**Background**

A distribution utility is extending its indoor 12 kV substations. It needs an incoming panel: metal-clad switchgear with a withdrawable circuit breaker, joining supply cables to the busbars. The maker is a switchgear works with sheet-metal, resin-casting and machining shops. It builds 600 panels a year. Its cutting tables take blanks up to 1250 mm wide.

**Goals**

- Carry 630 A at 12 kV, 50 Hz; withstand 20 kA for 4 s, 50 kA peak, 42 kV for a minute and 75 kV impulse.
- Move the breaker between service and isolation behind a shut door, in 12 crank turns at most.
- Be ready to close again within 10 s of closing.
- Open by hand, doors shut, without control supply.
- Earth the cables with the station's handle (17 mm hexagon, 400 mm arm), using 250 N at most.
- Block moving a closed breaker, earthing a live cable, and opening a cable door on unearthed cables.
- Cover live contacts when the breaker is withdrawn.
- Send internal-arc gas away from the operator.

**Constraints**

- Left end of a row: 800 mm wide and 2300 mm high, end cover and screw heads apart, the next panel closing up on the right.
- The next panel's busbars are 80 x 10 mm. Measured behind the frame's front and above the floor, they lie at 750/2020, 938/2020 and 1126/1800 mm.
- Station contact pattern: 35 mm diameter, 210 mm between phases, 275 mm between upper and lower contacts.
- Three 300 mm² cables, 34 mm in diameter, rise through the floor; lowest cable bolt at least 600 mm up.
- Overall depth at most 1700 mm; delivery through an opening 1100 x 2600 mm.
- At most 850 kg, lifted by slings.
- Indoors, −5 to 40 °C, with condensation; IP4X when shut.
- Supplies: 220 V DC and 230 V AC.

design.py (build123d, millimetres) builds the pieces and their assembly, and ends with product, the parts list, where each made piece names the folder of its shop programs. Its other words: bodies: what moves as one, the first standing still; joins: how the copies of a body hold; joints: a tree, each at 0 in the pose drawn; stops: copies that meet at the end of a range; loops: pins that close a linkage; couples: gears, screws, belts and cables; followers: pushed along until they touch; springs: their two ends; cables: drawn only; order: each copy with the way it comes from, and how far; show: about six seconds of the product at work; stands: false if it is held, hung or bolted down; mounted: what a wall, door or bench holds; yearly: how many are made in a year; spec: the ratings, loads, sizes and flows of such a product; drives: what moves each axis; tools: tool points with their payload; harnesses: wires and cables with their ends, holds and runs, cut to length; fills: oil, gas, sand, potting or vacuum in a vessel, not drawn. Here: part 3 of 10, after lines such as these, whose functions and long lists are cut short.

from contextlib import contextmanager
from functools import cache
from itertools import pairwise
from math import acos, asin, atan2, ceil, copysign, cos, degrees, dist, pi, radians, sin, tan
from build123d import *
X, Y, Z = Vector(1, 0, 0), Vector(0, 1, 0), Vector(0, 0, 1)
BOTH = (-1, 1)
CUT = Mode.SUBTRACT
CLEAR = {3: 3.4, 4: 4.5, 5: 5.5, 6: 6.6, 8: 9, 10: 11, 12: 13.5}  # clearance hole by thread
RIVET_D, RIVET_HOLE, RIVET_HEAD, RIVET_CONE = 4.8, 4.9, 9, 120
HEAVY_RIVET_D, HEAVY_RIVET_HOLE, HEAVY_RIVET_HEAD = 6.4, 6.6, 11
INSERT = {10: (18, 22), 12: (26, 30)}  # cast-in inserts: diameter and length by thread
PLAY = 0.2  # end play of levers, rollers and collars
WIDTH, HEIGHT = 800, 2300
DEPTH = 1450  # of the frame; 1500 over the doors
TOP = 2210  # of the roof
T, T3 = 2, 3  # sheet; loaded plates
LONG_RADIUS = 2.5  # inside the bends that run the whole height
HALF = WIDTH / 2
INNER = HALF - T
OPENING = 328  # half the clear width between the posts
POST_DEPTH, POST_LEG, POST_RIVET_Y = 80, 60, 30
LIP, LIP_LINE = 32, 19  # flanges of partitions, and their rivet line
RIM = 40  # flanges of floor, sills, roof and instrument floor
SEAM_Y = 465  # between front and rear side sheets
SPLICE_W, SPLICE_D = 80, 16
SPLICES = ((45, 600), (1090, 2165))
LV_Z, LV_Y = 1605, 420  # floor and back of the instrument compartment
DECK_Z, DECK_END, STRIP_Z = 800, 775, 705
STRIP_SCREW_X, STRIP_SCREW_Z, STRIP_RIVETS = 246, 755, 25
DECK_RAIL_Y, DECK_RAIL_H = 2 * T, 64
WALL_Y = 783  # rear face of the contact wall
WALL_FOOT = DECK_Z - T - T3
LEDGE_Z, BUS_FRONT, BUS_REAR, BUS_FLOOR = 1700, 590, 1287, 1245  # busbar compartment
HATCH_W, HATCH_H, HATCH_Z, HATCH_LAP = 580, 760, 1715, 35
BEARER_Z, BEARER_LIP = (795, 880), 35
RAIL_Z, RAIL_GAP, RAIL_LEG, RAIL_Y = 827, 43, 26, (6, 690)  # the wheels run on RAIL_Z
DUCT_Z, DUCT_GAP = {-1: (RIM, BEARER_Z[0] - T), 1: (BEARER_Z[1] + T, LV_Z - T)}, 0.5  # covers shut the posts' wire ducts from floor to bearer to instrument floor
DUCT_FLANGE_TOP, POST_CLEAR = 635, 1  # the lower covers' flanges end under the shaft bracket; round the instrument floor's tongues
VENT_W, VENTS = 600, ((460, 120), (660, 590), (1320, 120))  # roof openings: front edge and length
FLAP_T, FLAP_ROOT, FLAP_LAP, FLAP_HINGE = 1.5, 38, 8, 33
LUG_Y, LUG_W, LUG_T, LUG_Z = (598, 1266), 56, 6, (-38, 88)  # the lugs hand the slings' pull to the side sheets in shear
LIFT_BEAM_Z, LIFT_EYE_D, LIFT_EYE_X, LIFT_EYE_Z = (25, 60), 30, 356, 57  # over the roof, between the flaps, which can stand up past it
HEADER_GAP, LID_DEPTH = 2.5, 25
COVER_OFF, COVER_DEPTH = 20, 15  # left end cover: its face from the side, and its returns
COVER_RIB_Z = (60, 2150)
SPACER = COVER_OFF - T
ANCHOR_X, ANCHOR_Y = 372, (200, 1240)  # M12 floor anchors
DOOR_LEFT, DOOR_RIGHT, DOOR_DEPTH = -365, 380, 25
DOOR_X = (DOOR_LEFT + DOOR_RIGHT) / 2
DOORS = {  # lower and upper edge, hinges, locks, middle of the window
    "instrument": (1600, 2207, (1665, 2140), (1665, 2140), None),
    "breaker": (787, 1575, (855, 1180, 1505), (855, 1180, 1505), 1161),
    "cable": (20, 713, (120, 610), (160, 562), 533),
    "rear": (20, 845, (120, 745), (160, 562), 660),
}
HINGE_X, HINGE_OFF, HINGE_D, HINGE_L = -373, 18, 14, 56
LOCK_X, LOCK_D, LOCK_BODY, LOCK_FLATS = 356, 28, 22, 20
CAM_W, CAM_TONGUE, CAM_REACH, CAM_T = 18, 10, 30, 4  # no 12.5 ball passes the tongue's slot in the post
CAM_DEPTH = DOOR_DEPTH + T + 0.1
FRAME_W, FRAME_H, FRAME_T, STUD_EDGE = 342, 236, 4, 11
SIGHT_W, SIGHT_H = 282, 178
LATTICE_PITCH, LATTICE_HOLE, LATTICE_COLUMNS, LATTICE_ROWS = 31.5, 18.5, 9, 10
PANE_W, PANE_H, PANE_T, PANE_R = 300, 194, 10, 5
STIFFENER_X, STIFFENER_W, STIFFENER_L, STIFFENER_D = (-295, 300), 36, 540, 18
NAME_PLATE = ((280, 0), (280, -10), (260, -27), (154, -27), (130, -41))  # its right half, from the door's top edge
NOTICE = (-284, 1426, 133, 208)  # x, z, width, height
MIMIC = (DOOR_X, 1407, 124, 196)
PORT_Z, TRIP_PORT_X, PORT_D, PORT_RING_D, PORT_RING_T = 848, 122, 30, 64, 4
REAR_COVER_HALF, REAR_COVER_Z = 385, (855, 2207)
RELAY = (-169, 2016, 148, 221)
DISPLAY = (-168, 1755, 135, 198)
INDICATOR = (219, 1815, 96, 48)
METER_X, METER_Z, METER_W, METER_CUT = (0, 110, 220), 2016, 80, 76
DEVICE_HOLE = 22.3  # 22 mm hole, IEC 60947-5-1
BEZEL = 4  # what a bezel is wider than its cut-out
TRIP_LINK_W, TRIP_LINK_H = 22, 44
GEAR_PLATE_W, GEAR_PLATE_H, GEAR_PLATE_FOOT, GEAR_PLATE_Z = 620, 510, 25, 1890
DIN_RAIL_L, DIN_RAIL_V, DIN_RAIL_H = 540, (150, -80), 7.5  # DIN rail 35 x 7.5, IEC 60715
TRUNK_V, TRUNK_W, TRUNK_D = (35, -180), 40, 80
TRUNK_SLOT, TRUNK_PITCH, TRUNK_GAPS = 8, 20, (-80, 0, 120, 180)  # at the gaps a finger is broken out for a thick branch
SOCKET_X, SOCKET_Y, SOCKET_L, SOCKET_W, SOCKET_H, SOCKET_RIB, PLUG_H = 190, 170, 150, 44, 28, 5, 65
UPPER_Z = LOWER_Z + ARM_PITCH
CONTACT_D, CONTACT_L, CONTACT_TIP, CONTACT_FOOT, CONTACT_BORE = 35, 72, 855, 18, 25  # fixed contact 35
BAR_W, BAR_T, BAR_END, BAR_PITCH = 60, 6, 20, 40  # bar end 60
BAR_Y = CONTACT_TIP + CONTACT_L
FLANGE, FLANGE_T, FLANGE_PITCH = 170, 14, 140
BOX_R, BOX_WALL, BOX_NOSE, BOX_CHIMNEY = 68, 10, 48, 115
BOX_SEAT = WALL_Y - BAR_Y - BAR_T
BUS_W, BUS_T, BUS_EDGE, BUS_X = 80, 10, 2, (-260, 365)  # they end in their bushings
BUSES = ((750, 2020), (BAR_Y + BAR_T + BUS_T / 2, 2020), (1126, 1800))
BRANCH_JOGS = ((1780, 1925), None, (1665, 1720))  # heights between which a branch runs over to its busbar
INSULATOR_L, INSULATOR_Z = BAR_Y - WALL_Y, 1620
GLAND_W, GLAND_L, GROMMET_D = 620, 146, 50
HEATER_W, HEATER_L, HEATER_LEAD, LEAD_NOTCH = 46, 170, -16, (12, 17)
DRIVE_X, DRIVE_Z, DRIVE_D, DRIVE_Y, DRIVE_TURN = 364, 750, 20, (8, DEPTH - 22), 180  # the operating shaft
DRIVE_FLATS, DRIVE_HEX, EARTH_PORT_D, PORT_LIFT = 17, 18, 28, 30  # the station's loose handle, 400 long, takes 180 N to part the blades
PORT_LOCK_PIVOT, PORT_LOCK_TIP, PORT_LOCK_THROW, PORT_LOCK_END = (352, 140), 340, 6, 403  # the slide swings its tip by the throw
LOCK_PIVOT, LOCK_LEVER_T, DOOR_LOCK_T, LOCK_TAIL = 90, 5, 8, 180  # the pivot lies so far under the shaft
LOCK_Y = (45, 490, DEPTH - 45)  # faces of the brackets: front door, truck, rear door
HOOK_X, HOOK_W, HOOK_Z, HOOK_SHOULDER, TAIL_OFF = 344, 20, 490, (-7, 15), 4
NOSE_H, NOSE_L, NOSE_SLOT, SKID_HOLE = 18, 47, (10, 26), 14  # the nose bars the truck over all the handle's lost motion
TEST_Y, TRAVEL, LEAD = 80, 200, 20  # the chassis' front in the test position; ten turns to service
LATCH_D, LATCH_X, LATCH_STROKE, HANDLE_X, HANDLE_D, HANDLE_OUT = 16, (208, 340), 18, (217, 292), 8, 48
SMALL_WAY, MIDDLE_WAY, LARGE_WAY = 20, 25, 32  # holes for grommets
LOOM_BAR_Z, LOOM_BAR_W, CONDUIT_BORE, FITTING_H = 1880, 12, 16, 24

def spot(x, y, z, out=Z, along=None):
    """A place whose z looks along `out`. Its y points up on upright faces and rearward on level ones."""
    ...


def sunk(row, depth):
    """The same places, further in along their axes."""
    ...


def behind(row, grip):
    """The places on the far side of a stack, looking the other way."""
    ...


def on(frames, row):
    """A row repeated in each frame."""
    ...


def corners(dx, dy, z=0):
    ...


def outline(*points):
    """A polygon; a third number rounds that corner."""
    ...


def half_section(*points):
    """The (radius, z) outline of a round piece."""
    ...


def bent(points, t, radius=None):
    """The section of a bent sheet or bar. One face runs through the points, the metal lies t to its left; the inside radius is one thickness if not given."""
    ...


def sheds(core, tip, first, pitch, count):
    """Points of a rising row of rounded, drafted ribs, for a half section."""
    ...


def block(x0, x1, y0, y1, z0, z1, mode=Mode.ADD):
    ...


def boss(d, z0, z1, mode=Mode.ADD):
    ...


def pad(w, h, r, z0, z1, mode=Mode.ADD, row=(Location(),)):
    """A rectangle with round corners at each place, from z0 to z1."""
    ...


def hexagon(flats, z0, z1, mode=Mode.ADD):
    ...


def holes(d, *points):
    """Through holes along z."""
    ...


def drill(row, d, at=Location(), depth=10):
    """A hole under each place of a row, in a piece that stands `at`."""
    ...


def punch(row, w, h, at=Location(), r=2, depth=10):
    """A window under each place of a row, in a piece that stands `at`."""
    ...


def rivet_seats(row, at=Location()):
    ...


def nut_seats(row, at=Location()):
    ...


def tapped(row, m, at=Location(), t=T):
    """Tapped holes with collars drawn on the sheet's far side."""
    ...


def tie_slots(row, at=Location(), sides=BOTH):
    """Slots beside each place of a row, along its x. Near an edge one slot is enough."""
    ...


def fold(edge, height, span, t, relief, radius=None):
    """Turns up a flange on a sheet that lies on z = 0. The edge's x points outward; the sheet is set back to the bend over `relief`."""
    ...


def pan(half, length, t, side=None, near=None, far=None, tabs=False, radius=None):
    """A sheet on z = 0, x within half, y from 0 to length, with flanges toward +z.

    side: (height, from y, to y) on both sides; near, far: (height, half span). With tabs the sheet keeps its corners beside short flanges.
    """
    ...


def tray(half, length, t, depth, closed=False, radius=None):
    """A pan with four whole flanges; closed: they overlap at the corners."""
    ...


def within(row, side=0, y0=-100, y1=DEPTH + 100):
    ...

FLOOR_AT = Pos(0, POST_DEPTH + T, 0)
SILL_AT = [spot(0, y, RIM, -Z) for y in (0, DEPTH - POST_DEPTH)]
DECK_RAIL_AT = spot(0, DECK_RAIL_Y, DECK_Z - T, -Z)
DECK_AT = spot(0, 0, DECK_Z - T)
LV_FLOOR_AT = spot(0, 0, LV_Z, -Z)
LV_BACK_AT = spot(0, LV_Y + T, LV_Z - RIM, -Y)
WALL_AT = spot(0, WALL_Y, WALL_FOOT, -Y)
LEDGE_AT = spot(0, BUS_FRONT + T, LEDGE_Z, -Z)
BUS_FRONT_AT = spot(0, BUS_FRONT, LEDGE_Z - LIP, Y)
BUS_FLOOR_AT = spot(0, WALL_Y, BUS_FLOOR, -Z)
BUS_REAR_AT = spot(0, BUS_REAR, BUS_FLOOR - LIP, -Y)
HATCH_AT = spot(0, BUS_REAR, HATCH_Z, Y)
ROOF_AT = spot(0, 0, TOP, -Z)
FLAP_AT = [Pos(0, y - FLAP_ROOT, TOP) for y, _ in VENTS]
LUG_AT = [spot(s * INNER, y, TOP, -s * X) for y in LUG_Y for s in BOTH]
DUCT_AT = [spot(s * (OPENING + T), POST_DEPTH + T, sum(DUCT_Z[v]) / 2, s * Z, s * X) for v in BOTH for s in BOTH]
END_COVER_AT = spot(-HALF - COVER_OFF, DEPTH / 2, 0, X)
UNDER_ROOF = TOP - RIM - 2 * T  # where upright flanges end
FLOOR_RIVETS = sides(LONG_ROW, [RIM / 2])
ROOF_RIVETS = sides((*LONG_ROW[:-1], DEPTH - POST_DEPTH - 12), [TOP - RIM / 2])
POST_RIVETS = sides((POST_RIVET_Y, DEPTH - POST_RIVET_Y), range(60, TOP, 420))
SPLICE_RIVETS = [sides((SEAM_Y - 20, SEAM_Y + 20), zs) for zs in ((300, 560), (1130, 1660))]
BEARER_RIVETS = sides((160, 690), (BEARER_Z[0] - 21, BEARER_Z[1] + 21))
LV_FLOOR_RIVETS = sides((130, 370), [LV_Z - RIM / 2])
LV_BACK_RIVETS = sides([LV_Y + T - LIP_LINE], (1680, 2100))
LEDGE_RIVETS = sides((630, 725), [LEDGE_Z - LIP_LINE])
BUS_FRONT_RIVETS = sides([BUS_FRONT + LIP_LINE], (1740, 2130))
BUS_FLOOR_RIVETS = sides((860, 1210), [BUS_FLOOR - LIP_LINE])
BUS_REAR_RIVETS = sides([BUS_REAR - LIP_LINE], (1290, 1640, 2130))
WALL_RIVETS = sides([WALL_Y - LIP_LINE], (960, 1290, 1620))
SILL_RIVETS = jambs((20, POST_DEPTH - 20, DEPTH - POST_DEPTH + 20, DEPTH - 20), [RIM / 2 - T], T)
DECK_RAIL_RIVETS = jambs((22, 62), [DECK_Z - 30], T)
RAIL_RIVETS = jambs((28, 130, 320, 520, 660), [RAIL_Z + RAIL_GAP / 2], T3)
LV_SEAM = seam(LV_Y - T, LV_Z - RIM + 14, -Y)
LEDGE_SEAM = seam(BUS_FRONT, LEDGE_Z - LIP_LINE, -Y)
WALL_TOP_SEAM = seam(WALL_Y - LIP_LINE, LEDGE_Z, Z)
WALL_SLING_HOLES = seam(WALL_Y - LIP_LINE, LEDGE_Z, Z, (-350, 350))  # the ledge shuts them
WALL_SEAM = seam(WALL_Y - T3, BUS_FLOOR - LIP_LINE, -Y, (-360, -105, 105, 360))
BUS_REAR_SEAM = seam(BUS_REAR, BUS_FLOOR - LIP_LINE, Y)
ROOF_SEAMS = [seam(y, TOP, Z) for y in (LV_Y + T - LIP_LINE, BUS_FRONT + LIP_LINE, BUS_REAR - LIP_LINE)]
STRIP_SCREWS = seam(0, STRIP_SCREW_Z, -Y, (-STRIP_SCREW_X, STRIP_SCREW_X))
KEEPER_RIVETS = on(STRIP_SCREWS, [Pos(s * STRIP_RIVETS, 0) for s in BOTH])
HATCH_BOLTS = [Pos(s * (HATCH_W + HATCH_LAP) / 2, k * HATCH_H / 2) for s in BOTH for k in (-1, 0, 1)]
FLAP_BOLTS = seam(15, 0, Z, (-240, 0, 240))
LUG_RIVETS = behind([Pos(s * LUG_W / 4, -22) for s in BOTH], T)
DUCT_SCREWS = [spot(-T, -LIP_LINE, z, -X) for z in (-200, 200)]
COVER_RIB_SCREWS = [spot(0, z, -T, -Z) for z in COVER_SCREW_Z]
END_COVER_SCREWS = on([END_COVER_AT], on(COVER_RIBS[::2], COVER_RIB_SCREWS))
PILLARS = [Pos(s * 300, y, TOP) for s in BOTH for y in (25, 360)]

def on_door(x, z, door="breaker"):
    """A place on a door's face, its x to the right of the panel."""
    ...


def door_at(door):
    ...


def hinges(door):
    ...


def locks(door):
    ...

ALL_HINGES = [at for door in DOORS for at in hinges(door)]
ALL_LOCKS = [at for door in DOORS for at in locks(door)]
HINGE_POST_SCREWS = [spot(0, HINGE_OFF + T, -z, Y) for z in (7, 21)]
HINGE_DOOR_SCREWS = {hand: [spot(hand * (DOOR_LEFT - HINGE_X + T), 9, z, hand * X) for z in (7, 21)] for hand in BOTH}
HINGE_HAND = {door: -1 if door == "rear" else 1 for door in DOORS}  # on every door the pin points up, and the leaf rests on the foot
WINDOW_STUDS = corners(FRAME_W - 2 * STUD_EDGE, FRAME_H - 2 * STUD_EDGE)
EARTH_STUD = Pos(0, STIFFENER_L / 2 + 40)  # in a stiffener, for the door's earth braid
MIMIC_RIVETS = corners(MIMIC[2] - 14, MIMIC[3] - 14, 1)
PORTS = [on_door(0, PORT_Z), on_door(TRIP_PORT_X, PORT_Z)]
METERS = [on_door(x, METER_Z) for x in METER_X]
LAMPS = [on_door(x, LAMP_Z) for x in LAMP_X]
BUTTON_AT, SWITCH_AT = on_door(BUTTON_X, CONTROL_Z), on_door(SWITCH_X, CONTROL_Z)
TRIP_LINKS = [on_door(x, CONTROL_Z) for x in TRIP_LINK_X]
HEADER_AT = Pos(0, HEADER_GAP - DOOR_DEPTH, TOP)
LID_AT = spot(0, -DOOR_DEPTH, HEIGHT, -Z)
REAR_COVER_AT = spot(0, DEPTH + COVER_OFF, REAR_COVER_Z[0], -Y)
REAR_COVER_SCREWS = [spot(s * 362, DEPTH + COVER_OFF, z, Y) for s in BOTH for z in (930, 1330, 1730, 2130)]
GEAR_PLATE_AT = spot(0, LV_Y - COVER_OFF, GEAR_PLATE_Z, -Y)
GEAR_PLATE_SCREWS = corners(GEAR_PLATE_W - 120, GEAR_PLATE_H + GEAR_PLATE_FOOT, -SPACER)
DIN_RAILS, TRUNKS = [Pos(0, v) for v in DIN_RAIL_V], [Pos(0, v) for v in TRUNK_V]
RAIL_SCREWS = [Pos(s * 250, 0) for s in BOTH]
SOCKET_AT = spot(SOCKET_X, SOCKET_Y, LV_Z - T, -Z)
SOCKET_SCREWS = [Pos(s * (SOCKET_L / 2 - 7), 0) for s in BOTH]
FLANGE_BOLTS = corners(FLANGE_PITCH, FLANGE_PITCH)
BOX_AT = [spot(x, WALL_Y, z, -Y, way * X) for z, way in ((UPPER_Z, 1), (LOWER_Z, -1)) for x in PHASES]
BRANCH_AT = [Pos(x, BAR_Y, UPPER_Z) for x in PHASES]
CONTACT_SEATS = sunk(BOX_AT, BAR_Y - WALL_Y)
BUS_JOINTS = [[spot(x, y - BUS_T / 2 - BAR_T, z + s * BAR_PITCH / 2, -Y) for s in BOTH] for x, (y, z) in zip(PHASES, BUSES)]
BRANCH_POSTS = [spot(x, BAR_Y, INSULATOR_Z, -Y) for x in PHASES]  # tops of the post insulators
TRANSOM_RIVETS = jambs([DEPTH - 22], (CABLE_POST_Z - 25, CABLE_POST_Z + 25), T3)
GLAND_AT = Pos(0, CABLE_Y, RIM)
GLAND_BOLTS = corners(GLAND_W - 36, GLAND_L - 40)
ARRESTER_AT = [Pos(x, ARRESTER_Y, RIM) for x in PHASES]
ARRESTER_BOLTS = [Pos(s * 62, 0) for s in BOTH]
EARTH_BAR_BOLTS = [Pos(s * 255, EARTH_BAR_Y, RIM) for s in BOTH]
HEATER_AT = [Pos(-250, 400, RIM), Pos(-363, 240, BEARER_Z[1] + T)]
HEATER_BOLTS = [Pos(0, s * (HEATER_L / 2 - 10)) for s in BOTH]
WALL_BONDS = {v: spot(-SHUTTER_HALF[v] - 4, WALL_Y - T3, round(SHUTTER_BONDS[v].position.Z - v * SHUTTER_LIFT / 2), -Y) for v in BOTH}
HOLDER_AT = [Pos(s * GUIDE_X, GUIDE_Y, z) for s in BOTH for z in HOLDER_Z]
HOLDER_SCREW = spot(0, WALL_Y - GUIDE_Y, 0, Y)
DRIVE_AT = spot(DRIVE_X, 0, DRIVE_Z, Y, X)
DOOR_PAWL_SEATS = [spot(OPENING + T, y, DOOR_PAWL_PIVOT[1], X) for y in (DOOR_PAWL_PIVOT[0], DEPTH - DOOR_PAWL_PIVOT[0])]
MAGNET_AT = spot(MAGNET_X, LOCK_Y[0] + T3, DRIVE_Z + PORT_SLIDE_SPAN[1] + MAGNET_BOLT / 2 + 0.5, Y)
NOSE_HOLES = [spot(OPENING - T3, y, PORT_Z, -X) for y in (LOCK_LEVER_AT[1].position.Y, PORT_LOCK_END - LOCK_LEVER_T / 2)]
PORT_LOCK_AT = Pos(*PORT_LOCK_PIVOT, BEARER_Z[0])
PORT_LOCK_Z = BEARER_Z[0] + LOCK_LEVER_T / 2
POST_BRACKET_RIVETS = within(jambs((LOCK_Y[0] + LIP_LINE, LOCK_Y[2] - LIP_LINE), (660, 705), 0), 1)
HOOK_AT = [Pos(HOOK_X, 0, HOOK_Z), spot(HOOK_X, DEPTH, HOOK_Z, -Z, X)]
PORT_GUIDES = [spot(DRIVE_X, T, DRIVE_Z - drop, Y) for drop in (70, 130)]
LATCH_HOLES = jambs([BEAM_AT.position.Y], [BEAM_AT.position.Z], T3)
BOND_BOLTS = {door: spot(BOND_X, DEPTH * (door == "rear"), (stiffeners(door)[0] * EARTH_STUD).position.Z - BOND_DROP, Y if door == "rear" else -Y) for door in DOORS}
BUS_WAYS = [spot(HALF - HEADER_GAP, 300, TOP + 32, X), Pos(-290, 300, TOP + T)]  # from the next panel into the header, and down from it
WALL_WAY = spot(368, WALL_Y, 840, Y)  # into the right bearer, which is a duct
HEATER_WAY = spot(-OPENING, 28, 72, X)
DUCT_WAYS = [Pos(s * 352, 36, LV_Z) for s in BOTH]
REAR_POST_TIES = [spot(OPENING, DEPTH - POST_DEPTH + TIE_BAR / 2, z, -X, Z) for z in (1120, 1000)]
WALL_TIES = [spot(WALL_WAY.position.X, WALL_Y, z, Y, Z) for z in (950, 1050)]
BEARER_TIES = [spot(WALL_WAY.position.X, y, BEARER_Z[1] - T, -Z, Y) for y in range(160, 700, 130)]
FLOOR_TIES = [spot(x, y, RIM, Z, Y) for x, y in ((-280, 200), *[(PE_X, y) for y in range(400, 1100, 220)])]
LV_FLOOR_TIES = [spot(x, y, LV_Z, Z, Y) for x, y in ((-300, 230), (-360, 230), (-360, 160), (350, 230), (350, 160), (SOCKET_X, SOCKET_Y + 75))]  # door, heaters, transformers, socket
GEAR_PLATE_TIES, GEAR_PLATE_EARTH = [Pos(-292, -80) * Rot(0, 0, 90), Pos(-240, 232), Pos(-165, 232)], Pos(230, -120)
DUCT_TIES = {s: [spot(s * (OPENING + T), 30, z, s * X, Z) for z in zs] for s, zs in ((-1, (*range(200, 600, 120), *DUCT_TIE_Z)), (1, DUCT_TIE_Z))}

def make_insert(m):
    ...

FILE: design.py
def post(s, rear):
    """A corner post; at the front its channel is a wire duct."""
    at, way, face = Pos(s * INNER, rear * DEPTH, 0), 1 - 2 * rear, s * (OPENING - INNER)
    mine = lambda row: within(row, s, rear * DEPTH - POST_DEPTH, rear * DEPTH + POST_DEPTH)
    with BuildPart() as p:
        extrude(bent([(face, way * POST_DEPTH), (face, 0), (0, 0), (0, way * POST_LEG)], s * way * T, LONG_RADIUS), TOP - T)
        drill(mine(POST_RIVETS + SILL_RIVETS + DECK_RAIL_RIVETS + RAIL_RIVETS + TRANSOM_RIVETS + POST_BRACKET_RIVETS), RIVET_HOLE, at)
        if s < 0:
            drill(mine(on(ALL_HINGES, HINGE_POST_SCREWS)), CLEAR[5], at)
            tapped(mine(BOND_BOLTS.values()), 6, at)
        else:
            drill(mine(sunk(ALL_LOCKS, DOOR_DEPTH)), CAM_W + 4, at)
            punch(mine(on(ALL_LOCKS, [Pos(0, -CAM_REACH / 2, -DOOR_DEPTH)])), CAM_TONGUE + 2, CAM_REACH + 6, at, 3)
            punch(mine(on(HOOK_AT, [spot(HOOK_W / 2 - 1, 0, 0, -Y)])), HOOK_W + 14, LOCK_LEVER_T + 5, at)
            drill(mine(DOOR_PAWL_SEATS), 8.2, at)
        if rear:
            tapped(mine(sunk(REAR_COVER_SCREWS, COVER_OFF)), 6, at)
        else:
            drill(mine(on(DUCT_AT, DUCT_SCREWS)), CLEAR[6], at)
            drill(mine(LATCH_HOLES), LATCH_D + 1, at)
            tie_slots(DUCT_TIES[s], at)
        if s < 0 and not rear:
            drill([HEATER_WAY], SMALL_WAY, at)
        if s > 0 and rear:
            tie_slots(REAR_POST_TIES, at, [1])
        if s > 0 and not rear:
            punch([spot(DRIVE_X, 0, DRIVE_Z + 9, -Y)], EARTH_PORT_D, EARTH_PORT_D + 18, at, 12)  # earthing port, shut by a slide of the same colour
            drill(PORT_GUIDES, CLEAR[6], at)
            drill(sunk([MAGNET_AT], LOCK_Y[0]), CLEAR[8], at)  # bears the magnet's bolt, which a tool can push back here when control power is off
            punch([spot(PORT_LOCK_TIP + PORT_LOCK_THROW / 2, 0, PORT_LOCK_Z, -Y)], PORT_LOCK_THROW + LOCK_LEVER_T + 1, LOCK_LEVER_T + 1, at, 0.3)  # guides the port lock, behind the door
    return p.part


def make_front_post_left():
    return post(-1, 0)


def make_front_post_right():
    return post(1, 0)


def make_rear_post_left():
    return post(-1, 1)


def make_rear_post_right():
    return post(1, 1)


def splice_at(s, k):
    return spot(s * INNER, SEAM_Y, SPLICES[k][0], -s * X)


def splice(k):
    length = SPLICES[k][1] - SPLICES[k][0]
    with BuildPart() as p:
        pan(SPLICE_W / 2, length, T, (SPLICE_D, 0, length))
        drill(within(SPLICE_RIVETS[k], 1), RIVET_HOLE, splice_at(1, k))
    return p.part


def make_lower_splice():
    return splice(0)


def make_upper_splice():
    return splice(1)


def make_floor():
    foot = INNER - 50
    anchors = [Pos(s * ANCHOR_X, y, RIM) for s in BOTH for y in ANCHOR_Y]
    with BuildPart() as p:
        extrude(Plane.XZ * bent([(foot, 0), (INNER, 0), (INNER, RIM), (-INNER, RIM), (-INNER, 0), (-foot, 0)], T), 2 * (POST_DEPTH + T) - DEPTH)
        drill(FLOOR_RIVETS, RIVET_HOLE, FLOOR_AT)
        drill(anchors, 14, FLOOR_AT, RIM)
        drill(anchors, 30, FLOOR_AT)  # for the socket spanner
        punch([GLAND_AT], GLAND_W - 80, GLAND_L - 50, FLOOR_AT, 10)
        tapped(on([GLAND_AT], GLAND_BOLTS) + on(HEATER_AT[:1], HEATER_BOLTS), 6, FLOOR_AT)
        tapped(on(ARRESTER_AT, ARRESTER_BOLTS) + EARTH_BAR_BOLTS, 8, FLOOR_AT)
        tie_slots(FLOOR_TIES, FLOOR_AT)
    return p.part


def make_sill():
    with BuildPart() as p:
        tray(OPENING, POST_DEPTH, T, RIM)
        drill(within(SILL_RIVETS, y1=POST_DEPTH), RIVET_HOLE, SILL_AT[0])
    return p.part


def make_deck_rail():
    with BuildPart() as p:
        tray(OPENING, POST_DEPTH - DECK_RAIL_Y, T, DECK_RAIL_H)
        drill(DECK_RAIL_RIVETS, RIVET_HOLE, DECK_RAIL_AT)
        punch(on(KEEPER_RIVETS, [Pos(0, 4)]), 10, 20, DECK_RAIL_AT, 4)
        nut_seats(sunk(STRIP_SCREWS, DECK_RAIL_Y), DECK_RAIL_AT)
    return p.part


def make_deck():
    """The breaker compartment's floor; it draws out by its front, the strip between the lower doors."""
    half = OPENING - T
    with BuildPart() as p:
        pan(half, DECK_END, T, (16, 20, DECK_END), tabs=True)
        strip, span = fold(Pos(0, 0, T) * Rot(0, 0, -90) * Rot(180, 0, 0), DECK_Z - STRIP_Z, 2 * half, T, WIDTH)
        extrude(strip, span / 2, both=True)
        drill(STRIP_SCREWS, CLEAR[8], DECK_AT)
        drill(KEEPER_RIVETS, RIVET_HOLE, DECK_AT)
    return p.part


def make_screw_keeper():
    with BuildPart() as p:
        pad(2 * STRIP_RIVETS + 20, 22, 3, -T, 0)
        holes(8.2)
        holes(RIVET_HOLE, (-STRIP_RIVETS, 0), (STRIP_RIVETS, 0))
    return p.part


def make_strip_screw():
    with BuildPart() as p:
        revolve(half_section((0, -20), (4, -20), (4, 0), (12, 0), (12, 7, 2), (0, 7)))
        hexagon(6, 3, 7, CUT)
    return p.part


def bearer(s):
    at, face, (z0, z1) = Pos(s * INNER, 0, 0), s * (OPENING + T - INNER), BEARER_Z
    with BuildPart() as p:
        hat = bent([(0, z0 - BEARER_LIP), (0, z0), (face, z0), (face, z1), (0, z1), (0, z1 + BEARER_LIP)], s * T)
        extrude(Plane.XZ.offset(5 - WALL_Y) * hat, WALL_Y - 5 - POST_DEPTH - T)
        drill(within(BEARER_RIVETS + RAIL_RIVETS, s), RIVET_HOLE, at)
        if s < 0:
            tapped(on(HEATER_AT[1:], HEATER_BOLTS), 6, at)
        else:
            punch(NOSE_HOLES, *NOSE_SLOT, at)
            punch([spot(DRIVE_X + 10, NOSE_HOLES[0].position.Y, z0)], 76, NOSE_SLOT[0], at, 0.2, 8)  # the truck's lock lever rises through it
            tapped([PORT_LOCK_AT], 6, at)
            drill([Pos(*PORT_LOCK_PIVOT, z1 + T)], 12, at)  # for that screw's driver
            tie_slots(BEARER_TIES, at)
    return p.part


def make_bearer_left():
    return bearer(-1)


def make_bearer_right():
    return bearer(1)


def rail(s):
    """The upper flange keeps the truck from tipping; its front end stops the crossbeam in the test position."""
    at, high = Pos(s * OPENING, RAIL_Y[0], RAIL_Z - T3), RAIL_GAP + 2 * T3
    with BuildPart() as p:
        extrude(Plane.XZ * bent([(-s * RAIL_LEG, 0), (0, 0), (0, high), (-s * RAIL_LEG, high)], s * T3), RAIL_Y[0] - RAIL_Y[1])
        block(0, -s * RAIL_LEG, 0, TEST_Y + PLAY - RAIL_Y[0], high - 2 * T3, high, CUT)
        rivet_seats(within(RAIL_RIVETS, s), at)
        drill(within(LATCH_HOLES, s), LATCH_D + 0.5, at)
        if s > 0:
            punch(NOSE_HOLES, *NOSE_SLOT, at)
    return p.part


def make_rail_left():
    return rail(-1)


def make_rail_right():
    return rail(1)


def make_instrument_floor():
    """A tongue shuts each post's duct; the wires pass it in a grommet."""
    with BuildPart() as p:
        pan(INNER, LV_Y, T, (RIM, POST_DEPTH + T, LV_Y - 2 * T), (RIM, OPENING - T), (RIM, INNER - 2 * T))
        for s in BOTH:
            block(s * (OPENING - T), s * (OPENING + T + POST_CLEAR), 0, POST_DEPTH + T, 0, T, CUT)
            block(s * OPENING, s * INNER, 0, 2 * T, 0, T, CUT)
            block(s * (INNER - 2 * T), s * INNER, 0, POST_DEPTH + T, 0, T, CUT)
            block(s * (INNER - 4 * T), s * INNER, POST_RIVET_Y - 5, POST_RIVET_Y + 5, 0, T, CUT)  # passes the post's rivets
        for way, d in zip(DUCT_WAYS, (SMALL_WAY, MIDDLE_WAY)):
            drill([way], d, LV_FLOOR_AT)
        drill(LV_FLOOR_RIVETS + LV_SEAM, RIVET_HOLE, LV_FLOOR_AT)
        punch([SOCKET_AT], SOCKET_L - 30, SOCKET_W - 10, LV_FLOOR_AT)
        drill(on([SOCKET_AT], SOCKET_SCREWS), 5, LV_FLOOR_AT)
        tie_slots(LV_FLOOR_TIES, LV_FLOOR_AT)
    return p.part


def partition(at, flange_from, rows):
    """An upright wall that reaches the roof."""
    foot = at.position.Z
    pan(INNER, TOP - T - foot, T, (LIP, flange_from + 5 - foot, UNDER_ROOF - foot), far=(LIP, INNER - 2 * T))
    drill(rows, RIVET_HOLE, at)
    with Locations(*on([at.inverse()], LUG_AT)):
        block(-LUG_W, LUG_W, -RIM - 2 * T, 0, 0, LUG_T + 0.5, CUT)


def make_instrument_back():
    with BuildPart() as p:
        partition(LV_BACK_AT, LV_Z, LV_BACK_RIVETS + LV_SEAM + ROOF_SEAMS[0])
        tapped(sunk(on([GEAR_PLATE_AT], GEAR_PLATE_SCREWS), T), 6, LV_BACK_AT)
    return p.part


def make_busbar_front_wall():
    with BuildPart() as p:
        partition(BUS_FRONT_AT, LEDGE_Z, BUS_FRONT_RIVETS + LEDGE_SEAM + ROOF_SEAMS[1])
    return p.part


def make_busbar_rear_wall():
    with BuildPart() as p:
        partition(BUS_REAR_AT, BUS_FLOOR, BUS_REAR_RIVETS + BUS_REAR_SEAM + ROOF_SEAMS[2])
        punch([HATCH_AT], HATCH_W, HATCH_H, BUS_REAR_AT, 10)
        tapped(on([HATCH_AT], HATCH_BOLTS), 6, BUS_REAR_AT)
    return p.part


def make_busbar_cover():
    with BuildPart() as p:
        pad(HATCH_W + 2 * HATCH_LAP, HATCH_H + 2 * HATCH_LAP, 6, 0, T)
        holes(CLEAR[6], *HATCH_BOLTS)
    return p.part


def make_busbar_ledge():
    length = WALL_Y - BUS_FRONT - T
    with BuildPart() as p:
        pan(INNER, length, T, (LIP, 2 * T, length), (LIP, INNER - 2 * T))
        drill(LEDGE_RIVETS + LEDGE_SEAM + WALL_TOP_SEAM, RIVET_HOLE, LEDGE_AT)
    return p.part


def make_busbar_floor():
    with BuildPart() as p:
        tray(INNER, BUS_REAR - T - WALL_Y, T, LIP)
        drill(BUS_FLOOR_RIVETS + WALL_SEAM + BUS_REAR_SEAM, RIVET_HOLE, BUS_FLOOR_AT)
    return p.part


def make_roof():
    with BuildPart() as p:
        pan(INNER, DEPTH, T, (RIM, POST_DEPTH, DEPTH - POST_DEPTH), (RIM, OPENING - T), (RIM, OPENING - T), tabs=True)
        drill(ROOF_RIVETS, RIVET_HOLE, ROOF_AT)
        rivet_seats(sum(ROOF_SEAMS, []), ROOF_AT)
        for y, length in VENTS:
            punch([Pos(0, y + length / 2, TOP)], VENT_W, length, ROOF_AT, 10)
        tapped(on(FLAP_AT, FLAP_BOLTS) + PILLARS, 6, ROOF_AT)
        with Locations(*on([ROOF_AT.inverse()], LUG_AT)):
            block(-LUG_W / 2 - 0.5, LUG_W / 2 + 0.5, -RIM, 0, 0, LUG_T + 0.5, CUT)
        drill(BUS_WAYS[1:], LARGE_WAY, ROOF_AT)
    return p.part


def flap(opening):
    """Arc pressure bends it up for good along the row of slots."""
    half, length = VENT_W / 2 + 15, FLAP_ROOT + opening + FLAP_LAP
    with BuildPart() as p:
        pan(half, length, FLAP_T, (12, FLAP_ROOT + 10, length - 2 * FLAP_T), far=(12, half - 2 * FLAP_T))
        holes(CLEAR[6], *FLAP_BOLTS)
        with BuildSketch(), Locations((0, FLAP_HINGE)), GridLocations(76, 0, 8, 1):
            SlotOverall(60, 3)
        extrude(amount=FLAP_T, mode=CUT)
    return p.part


def make_small_flap():
    return flap(VENTS[0][1])


def make_large_flap():
    return flap(VENTS[1][1])


def make_lifting_lug():
    with BuildPart() as p:
        pad(LUG_W, LUG_Z[1] - LUG_Z[0], 6, 0, LUG_T, row=[Pos(0, sum(LUG_Z) / 2)])
        drill(LUG_RIVETS, HEAVY_RIVET_HOLE)
    return p.part


def make_lifting_beam():
    """Welded between two lugs; it takes the slings' inward pull."""
    (under, top), end = LIFT_BEAM_Z, INNER - LUG_T
    half = [(end, under), (end, LUG_Z[1]), (LIFT_EYE_X - 30, LUG_Z[1], 20), (LIFT_EYE_X - 90, top, 20)]
    with BuildPart() as p:
        extrude(outline(*half, *[(-q[0], *q[1:]) for q in half[::-1]]), LUG_T / 2, both=True)
        holes(LIFT_EYE_D, *[(s * LIFT_EYE_X, LIFT_EYE_Z) for s in BOTH])
    return p.part


def duct_cover(v):
    """Its corners are notched to pass the flanges of bearer and floors."""
    width, half = INNER - OPENING - T - DUCT_GAP, (DUCT_Z[v][1] - DUCT_Z[v][0]) / 2 - DUCT_GAP
    extrude(bent([(width, 0), (0, 0), (0, -LIP)], T), half, both=True)
    for s in BOTH:
        block(width - T, width, -T, 0, s * (half - RIM), s * half, CUT)
    tapped(sunk(DUCT_SCREWS, T), 6)


def lower_duct_cover(s):
    at = DUCT_AT[s > 0]
    with BuildPart() as p:
        duct_cover(-1)
        block(0, 2 * T, -LIP, 0, s * (DUCT_FLANGE_TOP - at.position.Z), s * DECK_Z, CUT)
        drill(sunk([DRIVE_AT], -POST_DEPTH - T), DRIVE_D + 1, at)
    return p.part


def make_lower_duct_cover_left():
    return lower_duct_cover(-1)


def make_lower_duct_cover_right():
    return lower_duct_cover(1)


def make_duct_cover():
    with BuildPart() as p:
        duct_cover(1)
        with Locations(DUCT_AT[2].inverse() * Pos(HEATER_AT[1].position.X + HEATER_LEAD, POST_DEPTH, DUCT_Z[1][0])):
            block(-LEAD_NOTCH[0] / 2, LEAD_NOTCH[0] / 2, 0, T, 0, LEAD_NOTCH[1], CUT)  # passes the heater's sleeved lead
    return p.part


def make_header():
    """The trough of the control bus; its front is the name band."""
    with BuildPart() as p:
        tray(HALF - HEADER_GAP, LV_Y + DOOR_DEPTH - 2 * HEADER_GAP, T, HEIGHT - 2 * T - TOP, True)
        drill(sunk(PILLARS, -T), CLEAR[6], HEADER_AT)
        drill(BUS_WAYS, SMALL_WAY, HEADER_AT)
    return p.part


def make_header_lid():
    with BuildPart() as p:
        tray(HALF, LV_Y + DOOR_DEPTH, T, LID_DEPTH, True)
        drill(sunk(PILLARS, TOP - HEIGHT), CLEAR[6], LID_AT)
    return p.part


def make_lid_pillar():
    length = HEIGHT - TOP - 2 * T
    with BuildPart() as p:
        hexagon(10, 0, length)
        boss(6, -12, 0)
        boss(6, length - 14, length, CUT)
    return p.part


def end_cover(s):
    with BuildPart() as p:  # two halves to fit the laser's table, welded flush over a rib
        tray(DEPTH / 2, TOP, T, COVER_DEPTH, True, LONG_RADIUS)
        block(0, -s * DEPTH, 0, TOP, 0, COVER_DEPTH, CUT)
        drill(END_COVER_SCREWS, CLEAR[6], END_COVER_AT)
    return p.part


def make_end_cover_front():
    return end_cover(-1)


def make_end_cover_rear():
    return end_cover(1)


def make_cover_rib():
    """Stiffens the end cover, and stands on the side sheet where the screws pull."""
    length = COVER_RIB_Z[1] - COVER_RIB_Z[0]
    with BuildPart() as p:
        pan(STIFFENER_W / 2, length, T, (SPACER, 0, length))
        drill(COVER_RIB_SCREWS, CLEAR[8], Pos(0, COVER_RIB_Z[0]))
    return p.part


def make_rear_cover():
    with BuildPart() as p:
        tray(REAR_COVER_HALF, REAR_COVER_Z[1] - REAR_COVER_Z[0], T, COVER_OFF, True)
        drill(REAR_COVER_SCREWS, CLEAR[6], REAR_COVER_AT)
    return p.part

# ---- Pieces: doors


def door_leaf(door):
    """A pan with holes for its hinges and locks, and the lattice that backs its window against an arc."""
    (z0, z1, _, _, window), at = DOORS[door], door_at(door)
    tray((DOOR_RIGHT - DOOR_LEFT) / 2, z1 - z0, T, DOOR_DEPTH, True)
    drill(on(hinges(door), HINGE_DOOR_SCREWS[HINGE_HAND[door]]), CLEAR[5], at)
    for lock in locks(door):
        extrude(at.inverse() * lock * lock_section(0.3), -T, mode=CUT)
    if window:
        counts = [LATTICE_COLUMNS - row % 2 for row in range(LATTICE_ROWS)]
        mesh = [Pos((k - (n - 1) / 2) * LATTICE_PITCH, (row - (LATTICE_ROWS - 1) / 2) * LATTICE_PITCH / 2) * Rot(0, 0, 45) for row, n in enumerate(counts) for k in range(n)]
        punch(on([on_door(DOOR_X, window, door)], mesh), LATTICE_HOLE, LATTICE_HOLE, at, 1)
        drill(on([on_door(DOOR_X, window, door)], WINDOW_STUDS), 5, at)


def lock_section(play):
    with BuildSketch() as sketch:
        Circle((LOCK_BODY + play) / 2)
        Rectangle(LOCK_FLATS + play, LOCK_D, mode=Mode.INTERSECT)
    return sketch.sketch


def make_instrument_door():
    at = door_at("instrument")
    with BuildPart() as p:
        door_leaf("instrument")
        for x, z, w, h in (RELAY, DISPLAY, INDICATOR):
            punch([on_door(x, z)], w - BEZEL, h - BEZEL, at, 0.5)
        punch(METERS, METER_CUT, METER_CUT, at, 0.5)
        punch(TRIP_LINKS, TRIP_LINK_W - BEZEL, TRIP_LINK_H - BEZEL, at, 0.5)
        drill([*LAMPS, BUTTON_AT, SWITCH_AT], DEVICE_HOLE, at)
    return p.part


def make_breaker_door():
    at = door_at("breaker")
    with BuildPart() as p:
        door_leaf("breaker")
        drill(PORTS, PORT_D, at)
        drill(on([on_door(*MIMIC[:2])], MIMIC_RIVETS), 3.1, at)
    return p.part


def make_cable_door():
    with BuildPart() as p:
        door_leaf("cable")
    return p.part


def make_rear_door():
    with BuildPart() as p:
        door_leaf("rear")
    return p.part


def make_door_stiffener():
    with BuildPart() as p:
        pan(STIFFENER_W / 2, STIFFENER_L, T, (STIFFENER_D, 0, STIFFENER_L))
        holes(5, EARTH_STUD)
    return p.part


def make_loom_bar():
    """Spans the instrument door's stiffeners; the door's wires are tied to it."""
    with BuildPart() as p:
        block(STIFFENER_X[0] - STIFFENER_W / 2, STIFFENER_X[1] + STIFFENER_W / 2, -LOOM_BAR_W / 2, LOOM_BAR_W / 2, -T3, 0)
    return p.part


def make_window_frame():
    with BuildPart() as p:
        pad(FRAME_W, FRAME_H, 4, 0, FRAME_T)
        pad(SIGHT_W, SIGHT_H, 2, 0, FRAME_T, CUT)
    return p.part


def make_window_pane():
    with BuildPart() as p:
        pad(PANE_W, PANE_H, PANE_R, -PANE_T, 0)
    return p.part


def make_window_gasket():
    """A cushion round the pane's edge, as IP4X asks no seal; the studs stand in its notched corners."""
    with BuildPart() as p:
        pad(FRAME_W, FRAME_H, 4, -PANE_T, 0)
        pad(PANE_W + 0.4, PANE_H + 0.4, PANE_R, -PANE_T, 0, CUT)
        pad(2 * STUD_EDGE + CLEAR[5], 2 * STUD_EDGE + CLEAR[5], CLEAR[5] / 2, -PANE_T, 0, CUT, corners(FRAME_W, FRAME_H))
    return p.part


def make_window_retainer():
    with BuildPart() as p:
        pad(FRAME_W, FRAME_H, 4, -T, 0)
        pad(SIGHT_W, SIGHT_H, 2, -T, 0, CUT)
        holes(CLEAR[5], *WINDOW_STUDS)
    return p.part


def make_name_plate():
    half = [(x, y, 12 if k > 1 else 3) for k, (x, y) in enumerate(NAME_PLATE)]
    with BuildPart() as p:
        extrude(outline(*half, *[(-x, y, r) for x, y, r in half[::-1]]), 3)
    return p.part


def make_notice_plate():
    with BuildPart() as p:
        pad(*NOTICE[2:], 2, 0, 1)
    return p.part


def make_mimic_plate():
    with BuildPart() as p:
        pad(*MIMIC[2:], 3, 0, 1)
        drill(MIMIC_RIVETS, 3.1)
    return p.part


def make_port_ring():
    """Guides the racking crank."""
    with BuildPart() as p:
        boss(PORT_RING_D, 0, PORT_RING_T)
        chamfer(p.edges().sort_by(Axis.Z)[-1], 2)
        holes(PORT_D)
    return p.part


def make_port_plug():
    with BuildPart() as p:
        revolve(half_section((0, 3), (18, 3, 2), (18, 0), (PORT_D / 2, 0), (PORT_D / 2, -7), (12, -7), (12, 0), (0, 0)))
    return p.part


def make_hinge_foot():
    with BuildPart() as p:
        revolve(half_section((0, -HINGE_L / 2), (HINGE_D / 2, -HINGE_L / 2, 2), (HINGE_D / 2, 0), (3.5, 0), (3.5, 22), (0, 22)))
        block(-5, 5, 0, HINGE_OFF, 2 - HINGE_L / 2, -1)
        drill(HINGE_POST_SCREWS, 5, depth=12)
    return p.part


def make_hinge_leaf(hand=1):
    with BuildPart() as p:
        revolve(half_section((0, 0), (HINGE_D / 2, 0), (HINGE_D / 2, HINGE_L / 2, 2), (0, HINGE_L / 2)))
        block(-4 * hand, hand * (DOOR_LEFT - HINGE_X), 0, 14, 1, HINGE_L / 2 - 2)
        boss(7.1, 0, 23, CUT)
        drill(HINGE_DOOR_SCREWS[hand], 5, depth=12)
    return p.part


def make_lock_housing():
    with BuildPart() as p:
        boss(LOCK_D, 0, 5)
        chamfer(p.edges().sort_by(Axis.Z)[-1], 2)
        extrude(lock_section(0), -18)
        holes(12.1)
        boss(18, -5, 5, CUT)
    return p.part


def make_lock_insert():
    with BuildPart() as p:
        boss(17.8, -5, -2)
        boss(12, -CAM_DEPTH, -5)
        boss(7, -2, 4)
        block(-7, 7, -1.5, 1.5, -2, 4)  # for a double-bit key
        block(-4, 4, -4, 4, -CAM_DEPTH - CAM_T + 0.3, -CAM_DEPTH)
        boss(6, -CAM_DEPTH - CAM_T, 10 - CAM_DEPTH, CUT)
    return p.part


def make_lock_cam():
    with BuildPart() as p:
        boss(CAM_W, -CAM_T, 0)
        pad(CAM_REACH, CAM_TONGUE, 3, -CAM_T, 0, row=[Pos(CAM_REACH / 2, 0)])
        block(-4.1, 4.1, -4.1, 4.1, -CAM_T, 0, CUT)
    return p.part


# ---- Pieces: instruments and control gear


def instrument(w, h, front, depth):
    """A bezel on z = 0 and a case behind it, with spring catches that snap behind the door."""
    half = (w - BEZEL) / 2
    pad(w, h, 2, 0, front)
    pad(w - BEZEL - 0.4, h - BEZEL - 0.4, 1, -depth, 0)
    for s in BOTH:
        extrude(Plane.XZ * outline((s * (half - 1), -T), (s * (half + 0.6), -T), (s * (half - 1), -T - 12)), h / 6, both=True)


def make_protection_relay():
    with BuildPart() as p:
        instrument(*RELAY[2:], 14, 170)
        pad(RELAY[2] - 16, RELAY[3] - 14, 2, 12, 14, CUT)
        pad(72, 34, 1, 10, 12, CUT, [Pos(0, 47)])
        pad(11, 11, 2, 12, 13.5, row=[Pos(x, y - 46) for x, y in ((0, 0), (-18, 0), (18, 0), (0, 16), (0, -16), (-18, -40), (18, -40))])  # keys
        with Locations((0, 14)), GridLocations(14, 0, 6, 1):  # signal lights
            boss(4, 12, 13)
        pad(20, 160, 1, -185, -170, row=[Pos(x, 0) for x in (-40, 0, 40)])  # terminals
    return p.part


def make_relay_screen():
    with BuildPart() as p:
        pad(72, 34, 1, 10, 12, row=[Pos(0, 47)])
    return p.part


def make_state_display():
    with BuildPart() as p:
        instrument(*DISPLAY[2:], 10, 80)
        pad(DISPLAY[2] - 16, DISPLAY[3] - 10, 2, 8, 10, CUT)
        pad(15, 140, 1, -92, -80, row=[Pos(s * 40, 0) for s in BOTH])  # terminals
    return p.part


def make_state_display_face():
    with BuildPart() as p:
        pad(DISPLAY[2] - 16, DISPLAY[3] - 10, 2, 8, 9.5)
        pad(16, 60, 1, 9, 9.5, CUT, [Pos(-40, 40)])
        with Locations(*[(0, y) for y in (60, 40, 20, 0, -20)], *[(x, -52) for x in (-30, -10, 10, 30)]):  # lights of the mimic
            boss(6, 9.5, 10.5)
        pad(12, 9, 2, 9.5, 11, row=[Pos(x, -75) for x in (-36, -12, 12, 36)])
    return p.part


def make_voltage_indicator():
    with BuildPart() as p:
        instrument(*INDICATOR[2:], 7, 75)
        with Locations((10, 0)), GridLocations(18, 0, 3, 1):
            boss(7, 7, 9)
    return p.part


def make_indicator_key():
    with BuildPart() as p, Locations((-31, -3)):
        boss(15, 7, 10)
    return p.part


def dial():
    edge = METER_W / 2 - 7
    return outline((-edge, -edge), (edge - 22, -edge), (edge, 22 - edge), (edge, edge), (-edge, edge))


def make_ammeter():
    with BuildPart() as p:
        instrument(METER_W, METER_W, 10, 55)
        extrude(Pos(0, 0, 7) * dial(), 3, mode=CUT)
        with GridLocations(40, 0, 2, 1):
            boss(5, -67, -55)
    return p.part


def make_ammeter_dial():
    with BuildPart() as p:
        extrude(Pos(0, 0, 7) * dial(), 1)
        with Locations((26, -26)):
            with PolarLocations(50, 11, 90, 90, endpoint=True):
                block(-3, 3, -0.4, 0.4, 7.7, 8, CUT)
            with PolarLocations(29, 1, 175):
                block(-20, 20, -0.5, 0.5, 8, 9)
    return p.part


def make_lamp():
    with BuildPart() as p:
        revolve(half_section((0, -42), (9, -42), (9, -27), (11, -27), (11, 0), (14.5, 0), (14.5, 4), (13, 4), (13, 12, 5), (0, 12)))
    return p.part


def make_reset_button():
    with BuildPart() as p:
        revolve(half_section((0, -45), (10, -45), (10, -20), (11, -20), (11, 0), (14, 0), (14, 10, 2), (10, 10), (10, 1), (4, 1), (4, -15), (0, -15)))
    return p.part


def make_reset_button_cap():
    with BuildPart() as p:
        revolve(half_section((0, -11), (3.95, -11), (3.95, 5), (9.9, 5), (9.9, 11, 1), (0, 11)))
    return p.part


def make_control_switch():
    with BuildPart() as p:
        pad(52, 52, 4, 0, 5)
        boss(22, -16, 0)
        boss(20, -70, -16)
        boss(8.1, -10, 5, CUT)
    return p.part


def make_control_switch_knob():
    with BuildPart() as p:
        boss(8, -10, 5)
        boss(29, 5, 9)
        pad(10, 34, 4, 9, 26)
    return p.part


def make_trip_link():
    with BuildPart() as p:
        instrument(TRIP_LINK_W, TRIP_LINK_H, 6, 25)
        with GridLocations(0, 22, 1, 2):
            boss(13, 6, 18)
        block(-4, 4, -11, 11, 8, 10)
    return p.part


def make_gear_plate():
    side = [(GEAR_PLATE_H / 2 + GEAR_PLATE_FOOT, -SPACER), (GEAR_PLATE_H / 2, -SPACER), (GEAR_PLATE_H / 2, 0)]
    with BuildPart() as p:
        extrude(Plane.YZ * bent([*side, *[(-y, z) for y, z in side[::-1]]], T), GEAR_PLATE_W / 2, both=True)
        holes(CLEAR[6], *GEAR_PLATE_SCREWS)
        holes(5, *on(DIN_RAILS + TRUNKS, RAIL_SCREWS))
        tapped([GEAR_PLATE_EARTH], 6)
        tie_slots(GEAR_PLATE_TIES)
    return p.part


def make_din_rail():
    lip = DIN_RAIL_H - 1
    with BuildPart() as p:
        extrude(Plane.YZ * bent([(-17.5, lip), (-13.5, lip), (-13.5, 0), (13.5, 0), (13.5, lip), (17.5, lip)], 1), DIN_RAIL_L / 2, both=True)
        with BuildSketch(), GridLocations(25, 0, 21, 1):
            SlotOverall(15, 5.3)
        extrude(amount=1, mode=CUT)
    return p.part


def make_trunking():
    with BuildPart() as p:
        block(-DIN_RAIL_L / 2, DIN_RAIL_L / 2, -TRUNK_W / 2, TRUNK_W / 2, 0, TRUNK_D)
        block(-DIN_RAIL_L / 2, DIN_RAIL_L / 2, 2 - TRUNK_W / 2, TRUNK_W / 2 - 2, 2, TRUNK_D, CUT)
        with GridLocations(TRUNK_PITCH, 0, DIN_RAIL_L // TRUNK_PITCH - 1, 1):
            block(-TRUNK_SLOT / 2, TRUNK_SLOT / 2, -TRUNK_W, TRUNK_W, 12, TRUNK_D, CUT)
        for x in TRUNK_GAPS:
            block(x - TRUNK_PITCH / 2, x + TRUNK_PITCH / 2, -TRUNK_W, TRUNK_W, 12, TRUNK_D, CUT)
        with GridLocations(0, TRUNK_W, 1, 2):  # for the lid's barbs
            block(-DIN_RAIL_L, DIN_RAIL_L, -0.8, 0.8, TRUNK_D - 7, TRUNK_D - 4, CUT)
        holes(CLEAR[5], *RAIL_SCREWS)
    return p.part


def make_trunking_lid():
    half = TRUNK_W / 2
    side = [(half + 1.5, 1.5), (half + 1.5, -6), (half, -6), (half - 0.6, -4), (half, -4), (half, 0)]
    with BuildPart() as p:
        extrude(Pos(0, 0, TRUNK_D) * (Plane.YZ * outline(*side, *[(-y, z) for y, z in side[::-1]])), DIN_RAIL_L / 2, both=True)
    return p.part


def make_rail_device(w, h, nose, shoulder, depth, poles=0, toggle=False):
    """A device with a DIN foot; the rail's face lies on z = 0."""
    with BuildPart() as p:
        block(-w / 2, w / 2, -h / 2, h / 2, -5.5, shoulder)
        block(-w / 2, w / 2, -nose / 2, nose / 2, 0, depth)
        block(-w, w, -16, 16, -5.5, 0, CUT)
        block(-w, w, -17.6, 17.6, -1.2, 0, CUT)
        if poles:
            with GridLocations(w / poles, h, poles, 2):
                block(-w / poles / 4, w / poles / 4, -8, 8, 0.55 * shoulder - 4, 0.55 * shoulder + 4, CUT)
        if toggle:
            block(2 - w / 2, w / 2 - 2, 2, 9, depth, depth + 8)
    return p.part


def make_control_socket():
    with BuildPart() as p:
        pad(SOCKET_L, SOCKET_W, 4, 0, 4)
        pad(SOCKET_L - 28, SOCKET_W, 4, 4, SOCKET_H)
        block(-20, 20, -SOCKET_W / 2 - 0.8, SOCKET_W / 2 + 0.8, SOCKET_H - SOCKET_RIB, SOCKET_H)  # ribs for the plug's latches
        pad(SOCKET_L - 40, SOCKET_W - 10, 2, 12, SOCKET_H, CUT)
        holes(CLEAR[5], *SOCKET_SCREWS)
    return p.part


def make_control_plug():
    with BuildPart() as p:
        pad(SOCKET_L - 28, SOCKET_W, 4, SOCKET_H, SOCKET_H + PLUG_H)
        fillet(p.edges().group_by(Axis.Z)[-1], 3)
        pad(SOCKET_L - 40.2, SOCKET_W - 10.2, 2, 12.5, SOCKET_H)
        with Locations(spot(SOCKET_L / 2 - 14, 0, SOCKET_H + 40, X)):
            boss(32, 0, 18)
        latch = Pos(0, SOCKET_W / 2, SOCKET_H) * (Plane.YZ * outline((0, 40), (2.5, 40), (2.5, -9), (1, -9), (0.1, -SOCKET_RIB), (1, -SOCKET_RIB), (1, 30), (0, 30)))
        for turn in (0, 180):
            extrude(Rot(0, 0, turn) * latch, 15, both=True)
    return p.part


# ---- Pieces: main circuit


def make_contact_wall():
    """Stainless, so that no magnetic ring closes round a phase."""
    with BuildPart() as p:
        pan(INNER, LEDGE_Z - T - WALL_FOOT, T3, (LIP, BEARER_Z[1] + BEARER_LIP + 5 - WALL_FOOT, LEDGE_Z - LIP - 4 - WALL_FOOT), (LIP, OPENING - T), (LIP, INNER - 2 * T3))
        drill(WALL_RIVETS + WALL_SEAM + WALL_TOP_SEAM, RIVET_HOLE, WALL_AT)
        drill(WALL_SLING_HOLES, CLEAR[10], WALL_AT)
        drill(behind(BOX_AT, 0), 2 * BOX_R + 2, WALL_AT)
        tapped(behind(on(BOX_AT, FLANGE_BOLTS), 0), 8, WALL_AT, T3)
        drill(behind(BRANCH_POSTS, -INSULATOR_L), CLEAR[12], WALL_AT)
        drill(on(HOLDER_AT, [HOLDER_SCREW]), CLEAR[6], WALL_AT)
        tapped(WALL_BONDS.values(), 6, WALL_AT, T3)
        drill([WALL_WAY], LARGE_WAY, WALL_AT)
        tie_slots(WALL_TIES, WALL_AT)
    return p.part


def make_contact_box():
    """Its mouth looks along z; the bar leaves through the chimney toward y."""
    end, floor, bore = BOX_SEAT - INSERT[12][1] - 8, BOX_SEAT - 14, BOX_R - BOX_WALL
    chimney = [spot(0, 0, BOX_SEAT + BAR_T / 2, Y)]
    with BuildPart() as p:
        revolve(half_section((0, end), (24, end, 8), (28, floor - BOX_WALL), (BOX_R - 4, floor - BOX_WALL, 12), (BOX_R - 2, -100), *sheds(BOX_R - 2, BOX_R + 8, -85, 22, 3), (BOX_R, -FLANGE_T), (BOX_R, 0), (BOX_R - 1, BOX_NOSE, 3), (0, BOX_NOSE)))
        pad(FLANGE, FLANGE, 14, -FLANGE_T, 0)
        pad(BAR_W + 32, 44, 14, 0, BOX_CHIMNEY, row=chimney)
        pad(BAR_W + 14, 26, 6, 40, BOX_CHIMNEY, CUT, chimney)
        revolve(half_section((0, BOX_SEAT), (28, BOX_SEAT), (30, floor), (bore - 4, floor, 3), (bore, BOX_NOSE), (0, BOX_NOSE)), mode=CUT)
        add(Pos(0, 0, BOX_SEAT) * insert_room(12), mode=CUT)
        holes(CLEAR[8], *FLANGE_BOLTS)
    return p.part


@cache
def insert_room(m):
    with BuildPart() as p:
        add(make_insert(m))
        boss(m, -INSERT[m][1], 0)
    return p.part


def make_fixed_contact():
    with BuildPart() as p:
        revolve(half_section((CLEAR[12] / 2, 0), (CONTACT_D / 2, 0), (CONTACT_D / 2, CONTACT_L, 4), (CONTACT_BORE / 2, CONTACT_L), (CONTACT_BORE / 2, CONTACT_FOOT), (CLEAR[12] / 2, CONTACT_FOOT)))
    return p.part


def bar(path, at, rows, t=BAR_T, width=BAR_W):
    """A flat bar, bent along a path of (y, z), with holes for M12."""
    extrude(Plane.YZ * bent([(y - at.position.Y, z - at.position.Z) for y, z in path], t), width / 2, both=True)
    drill(sunk(rows, -10), CLEAR[12], at, 20)


def branch(k):
    (y, z), jog = BUSES[k], BRANCH_JOGS[k]
    y -= BUS_T / 2 + BAR_T
    path = [(BAR_Y, UPPER_Z - BAR_END), *(zip((BAR_Y, y), jog) if jog else ()), (y, z + BUS_W / 2)]
    with BuildPart() as p:
        bar(path, BRANCH_AT[k], [CONTACT_SEATS[k], BRANCH_POSTS[k], *BUS_JOINTS[k]], -BAR_T)
    return p.part
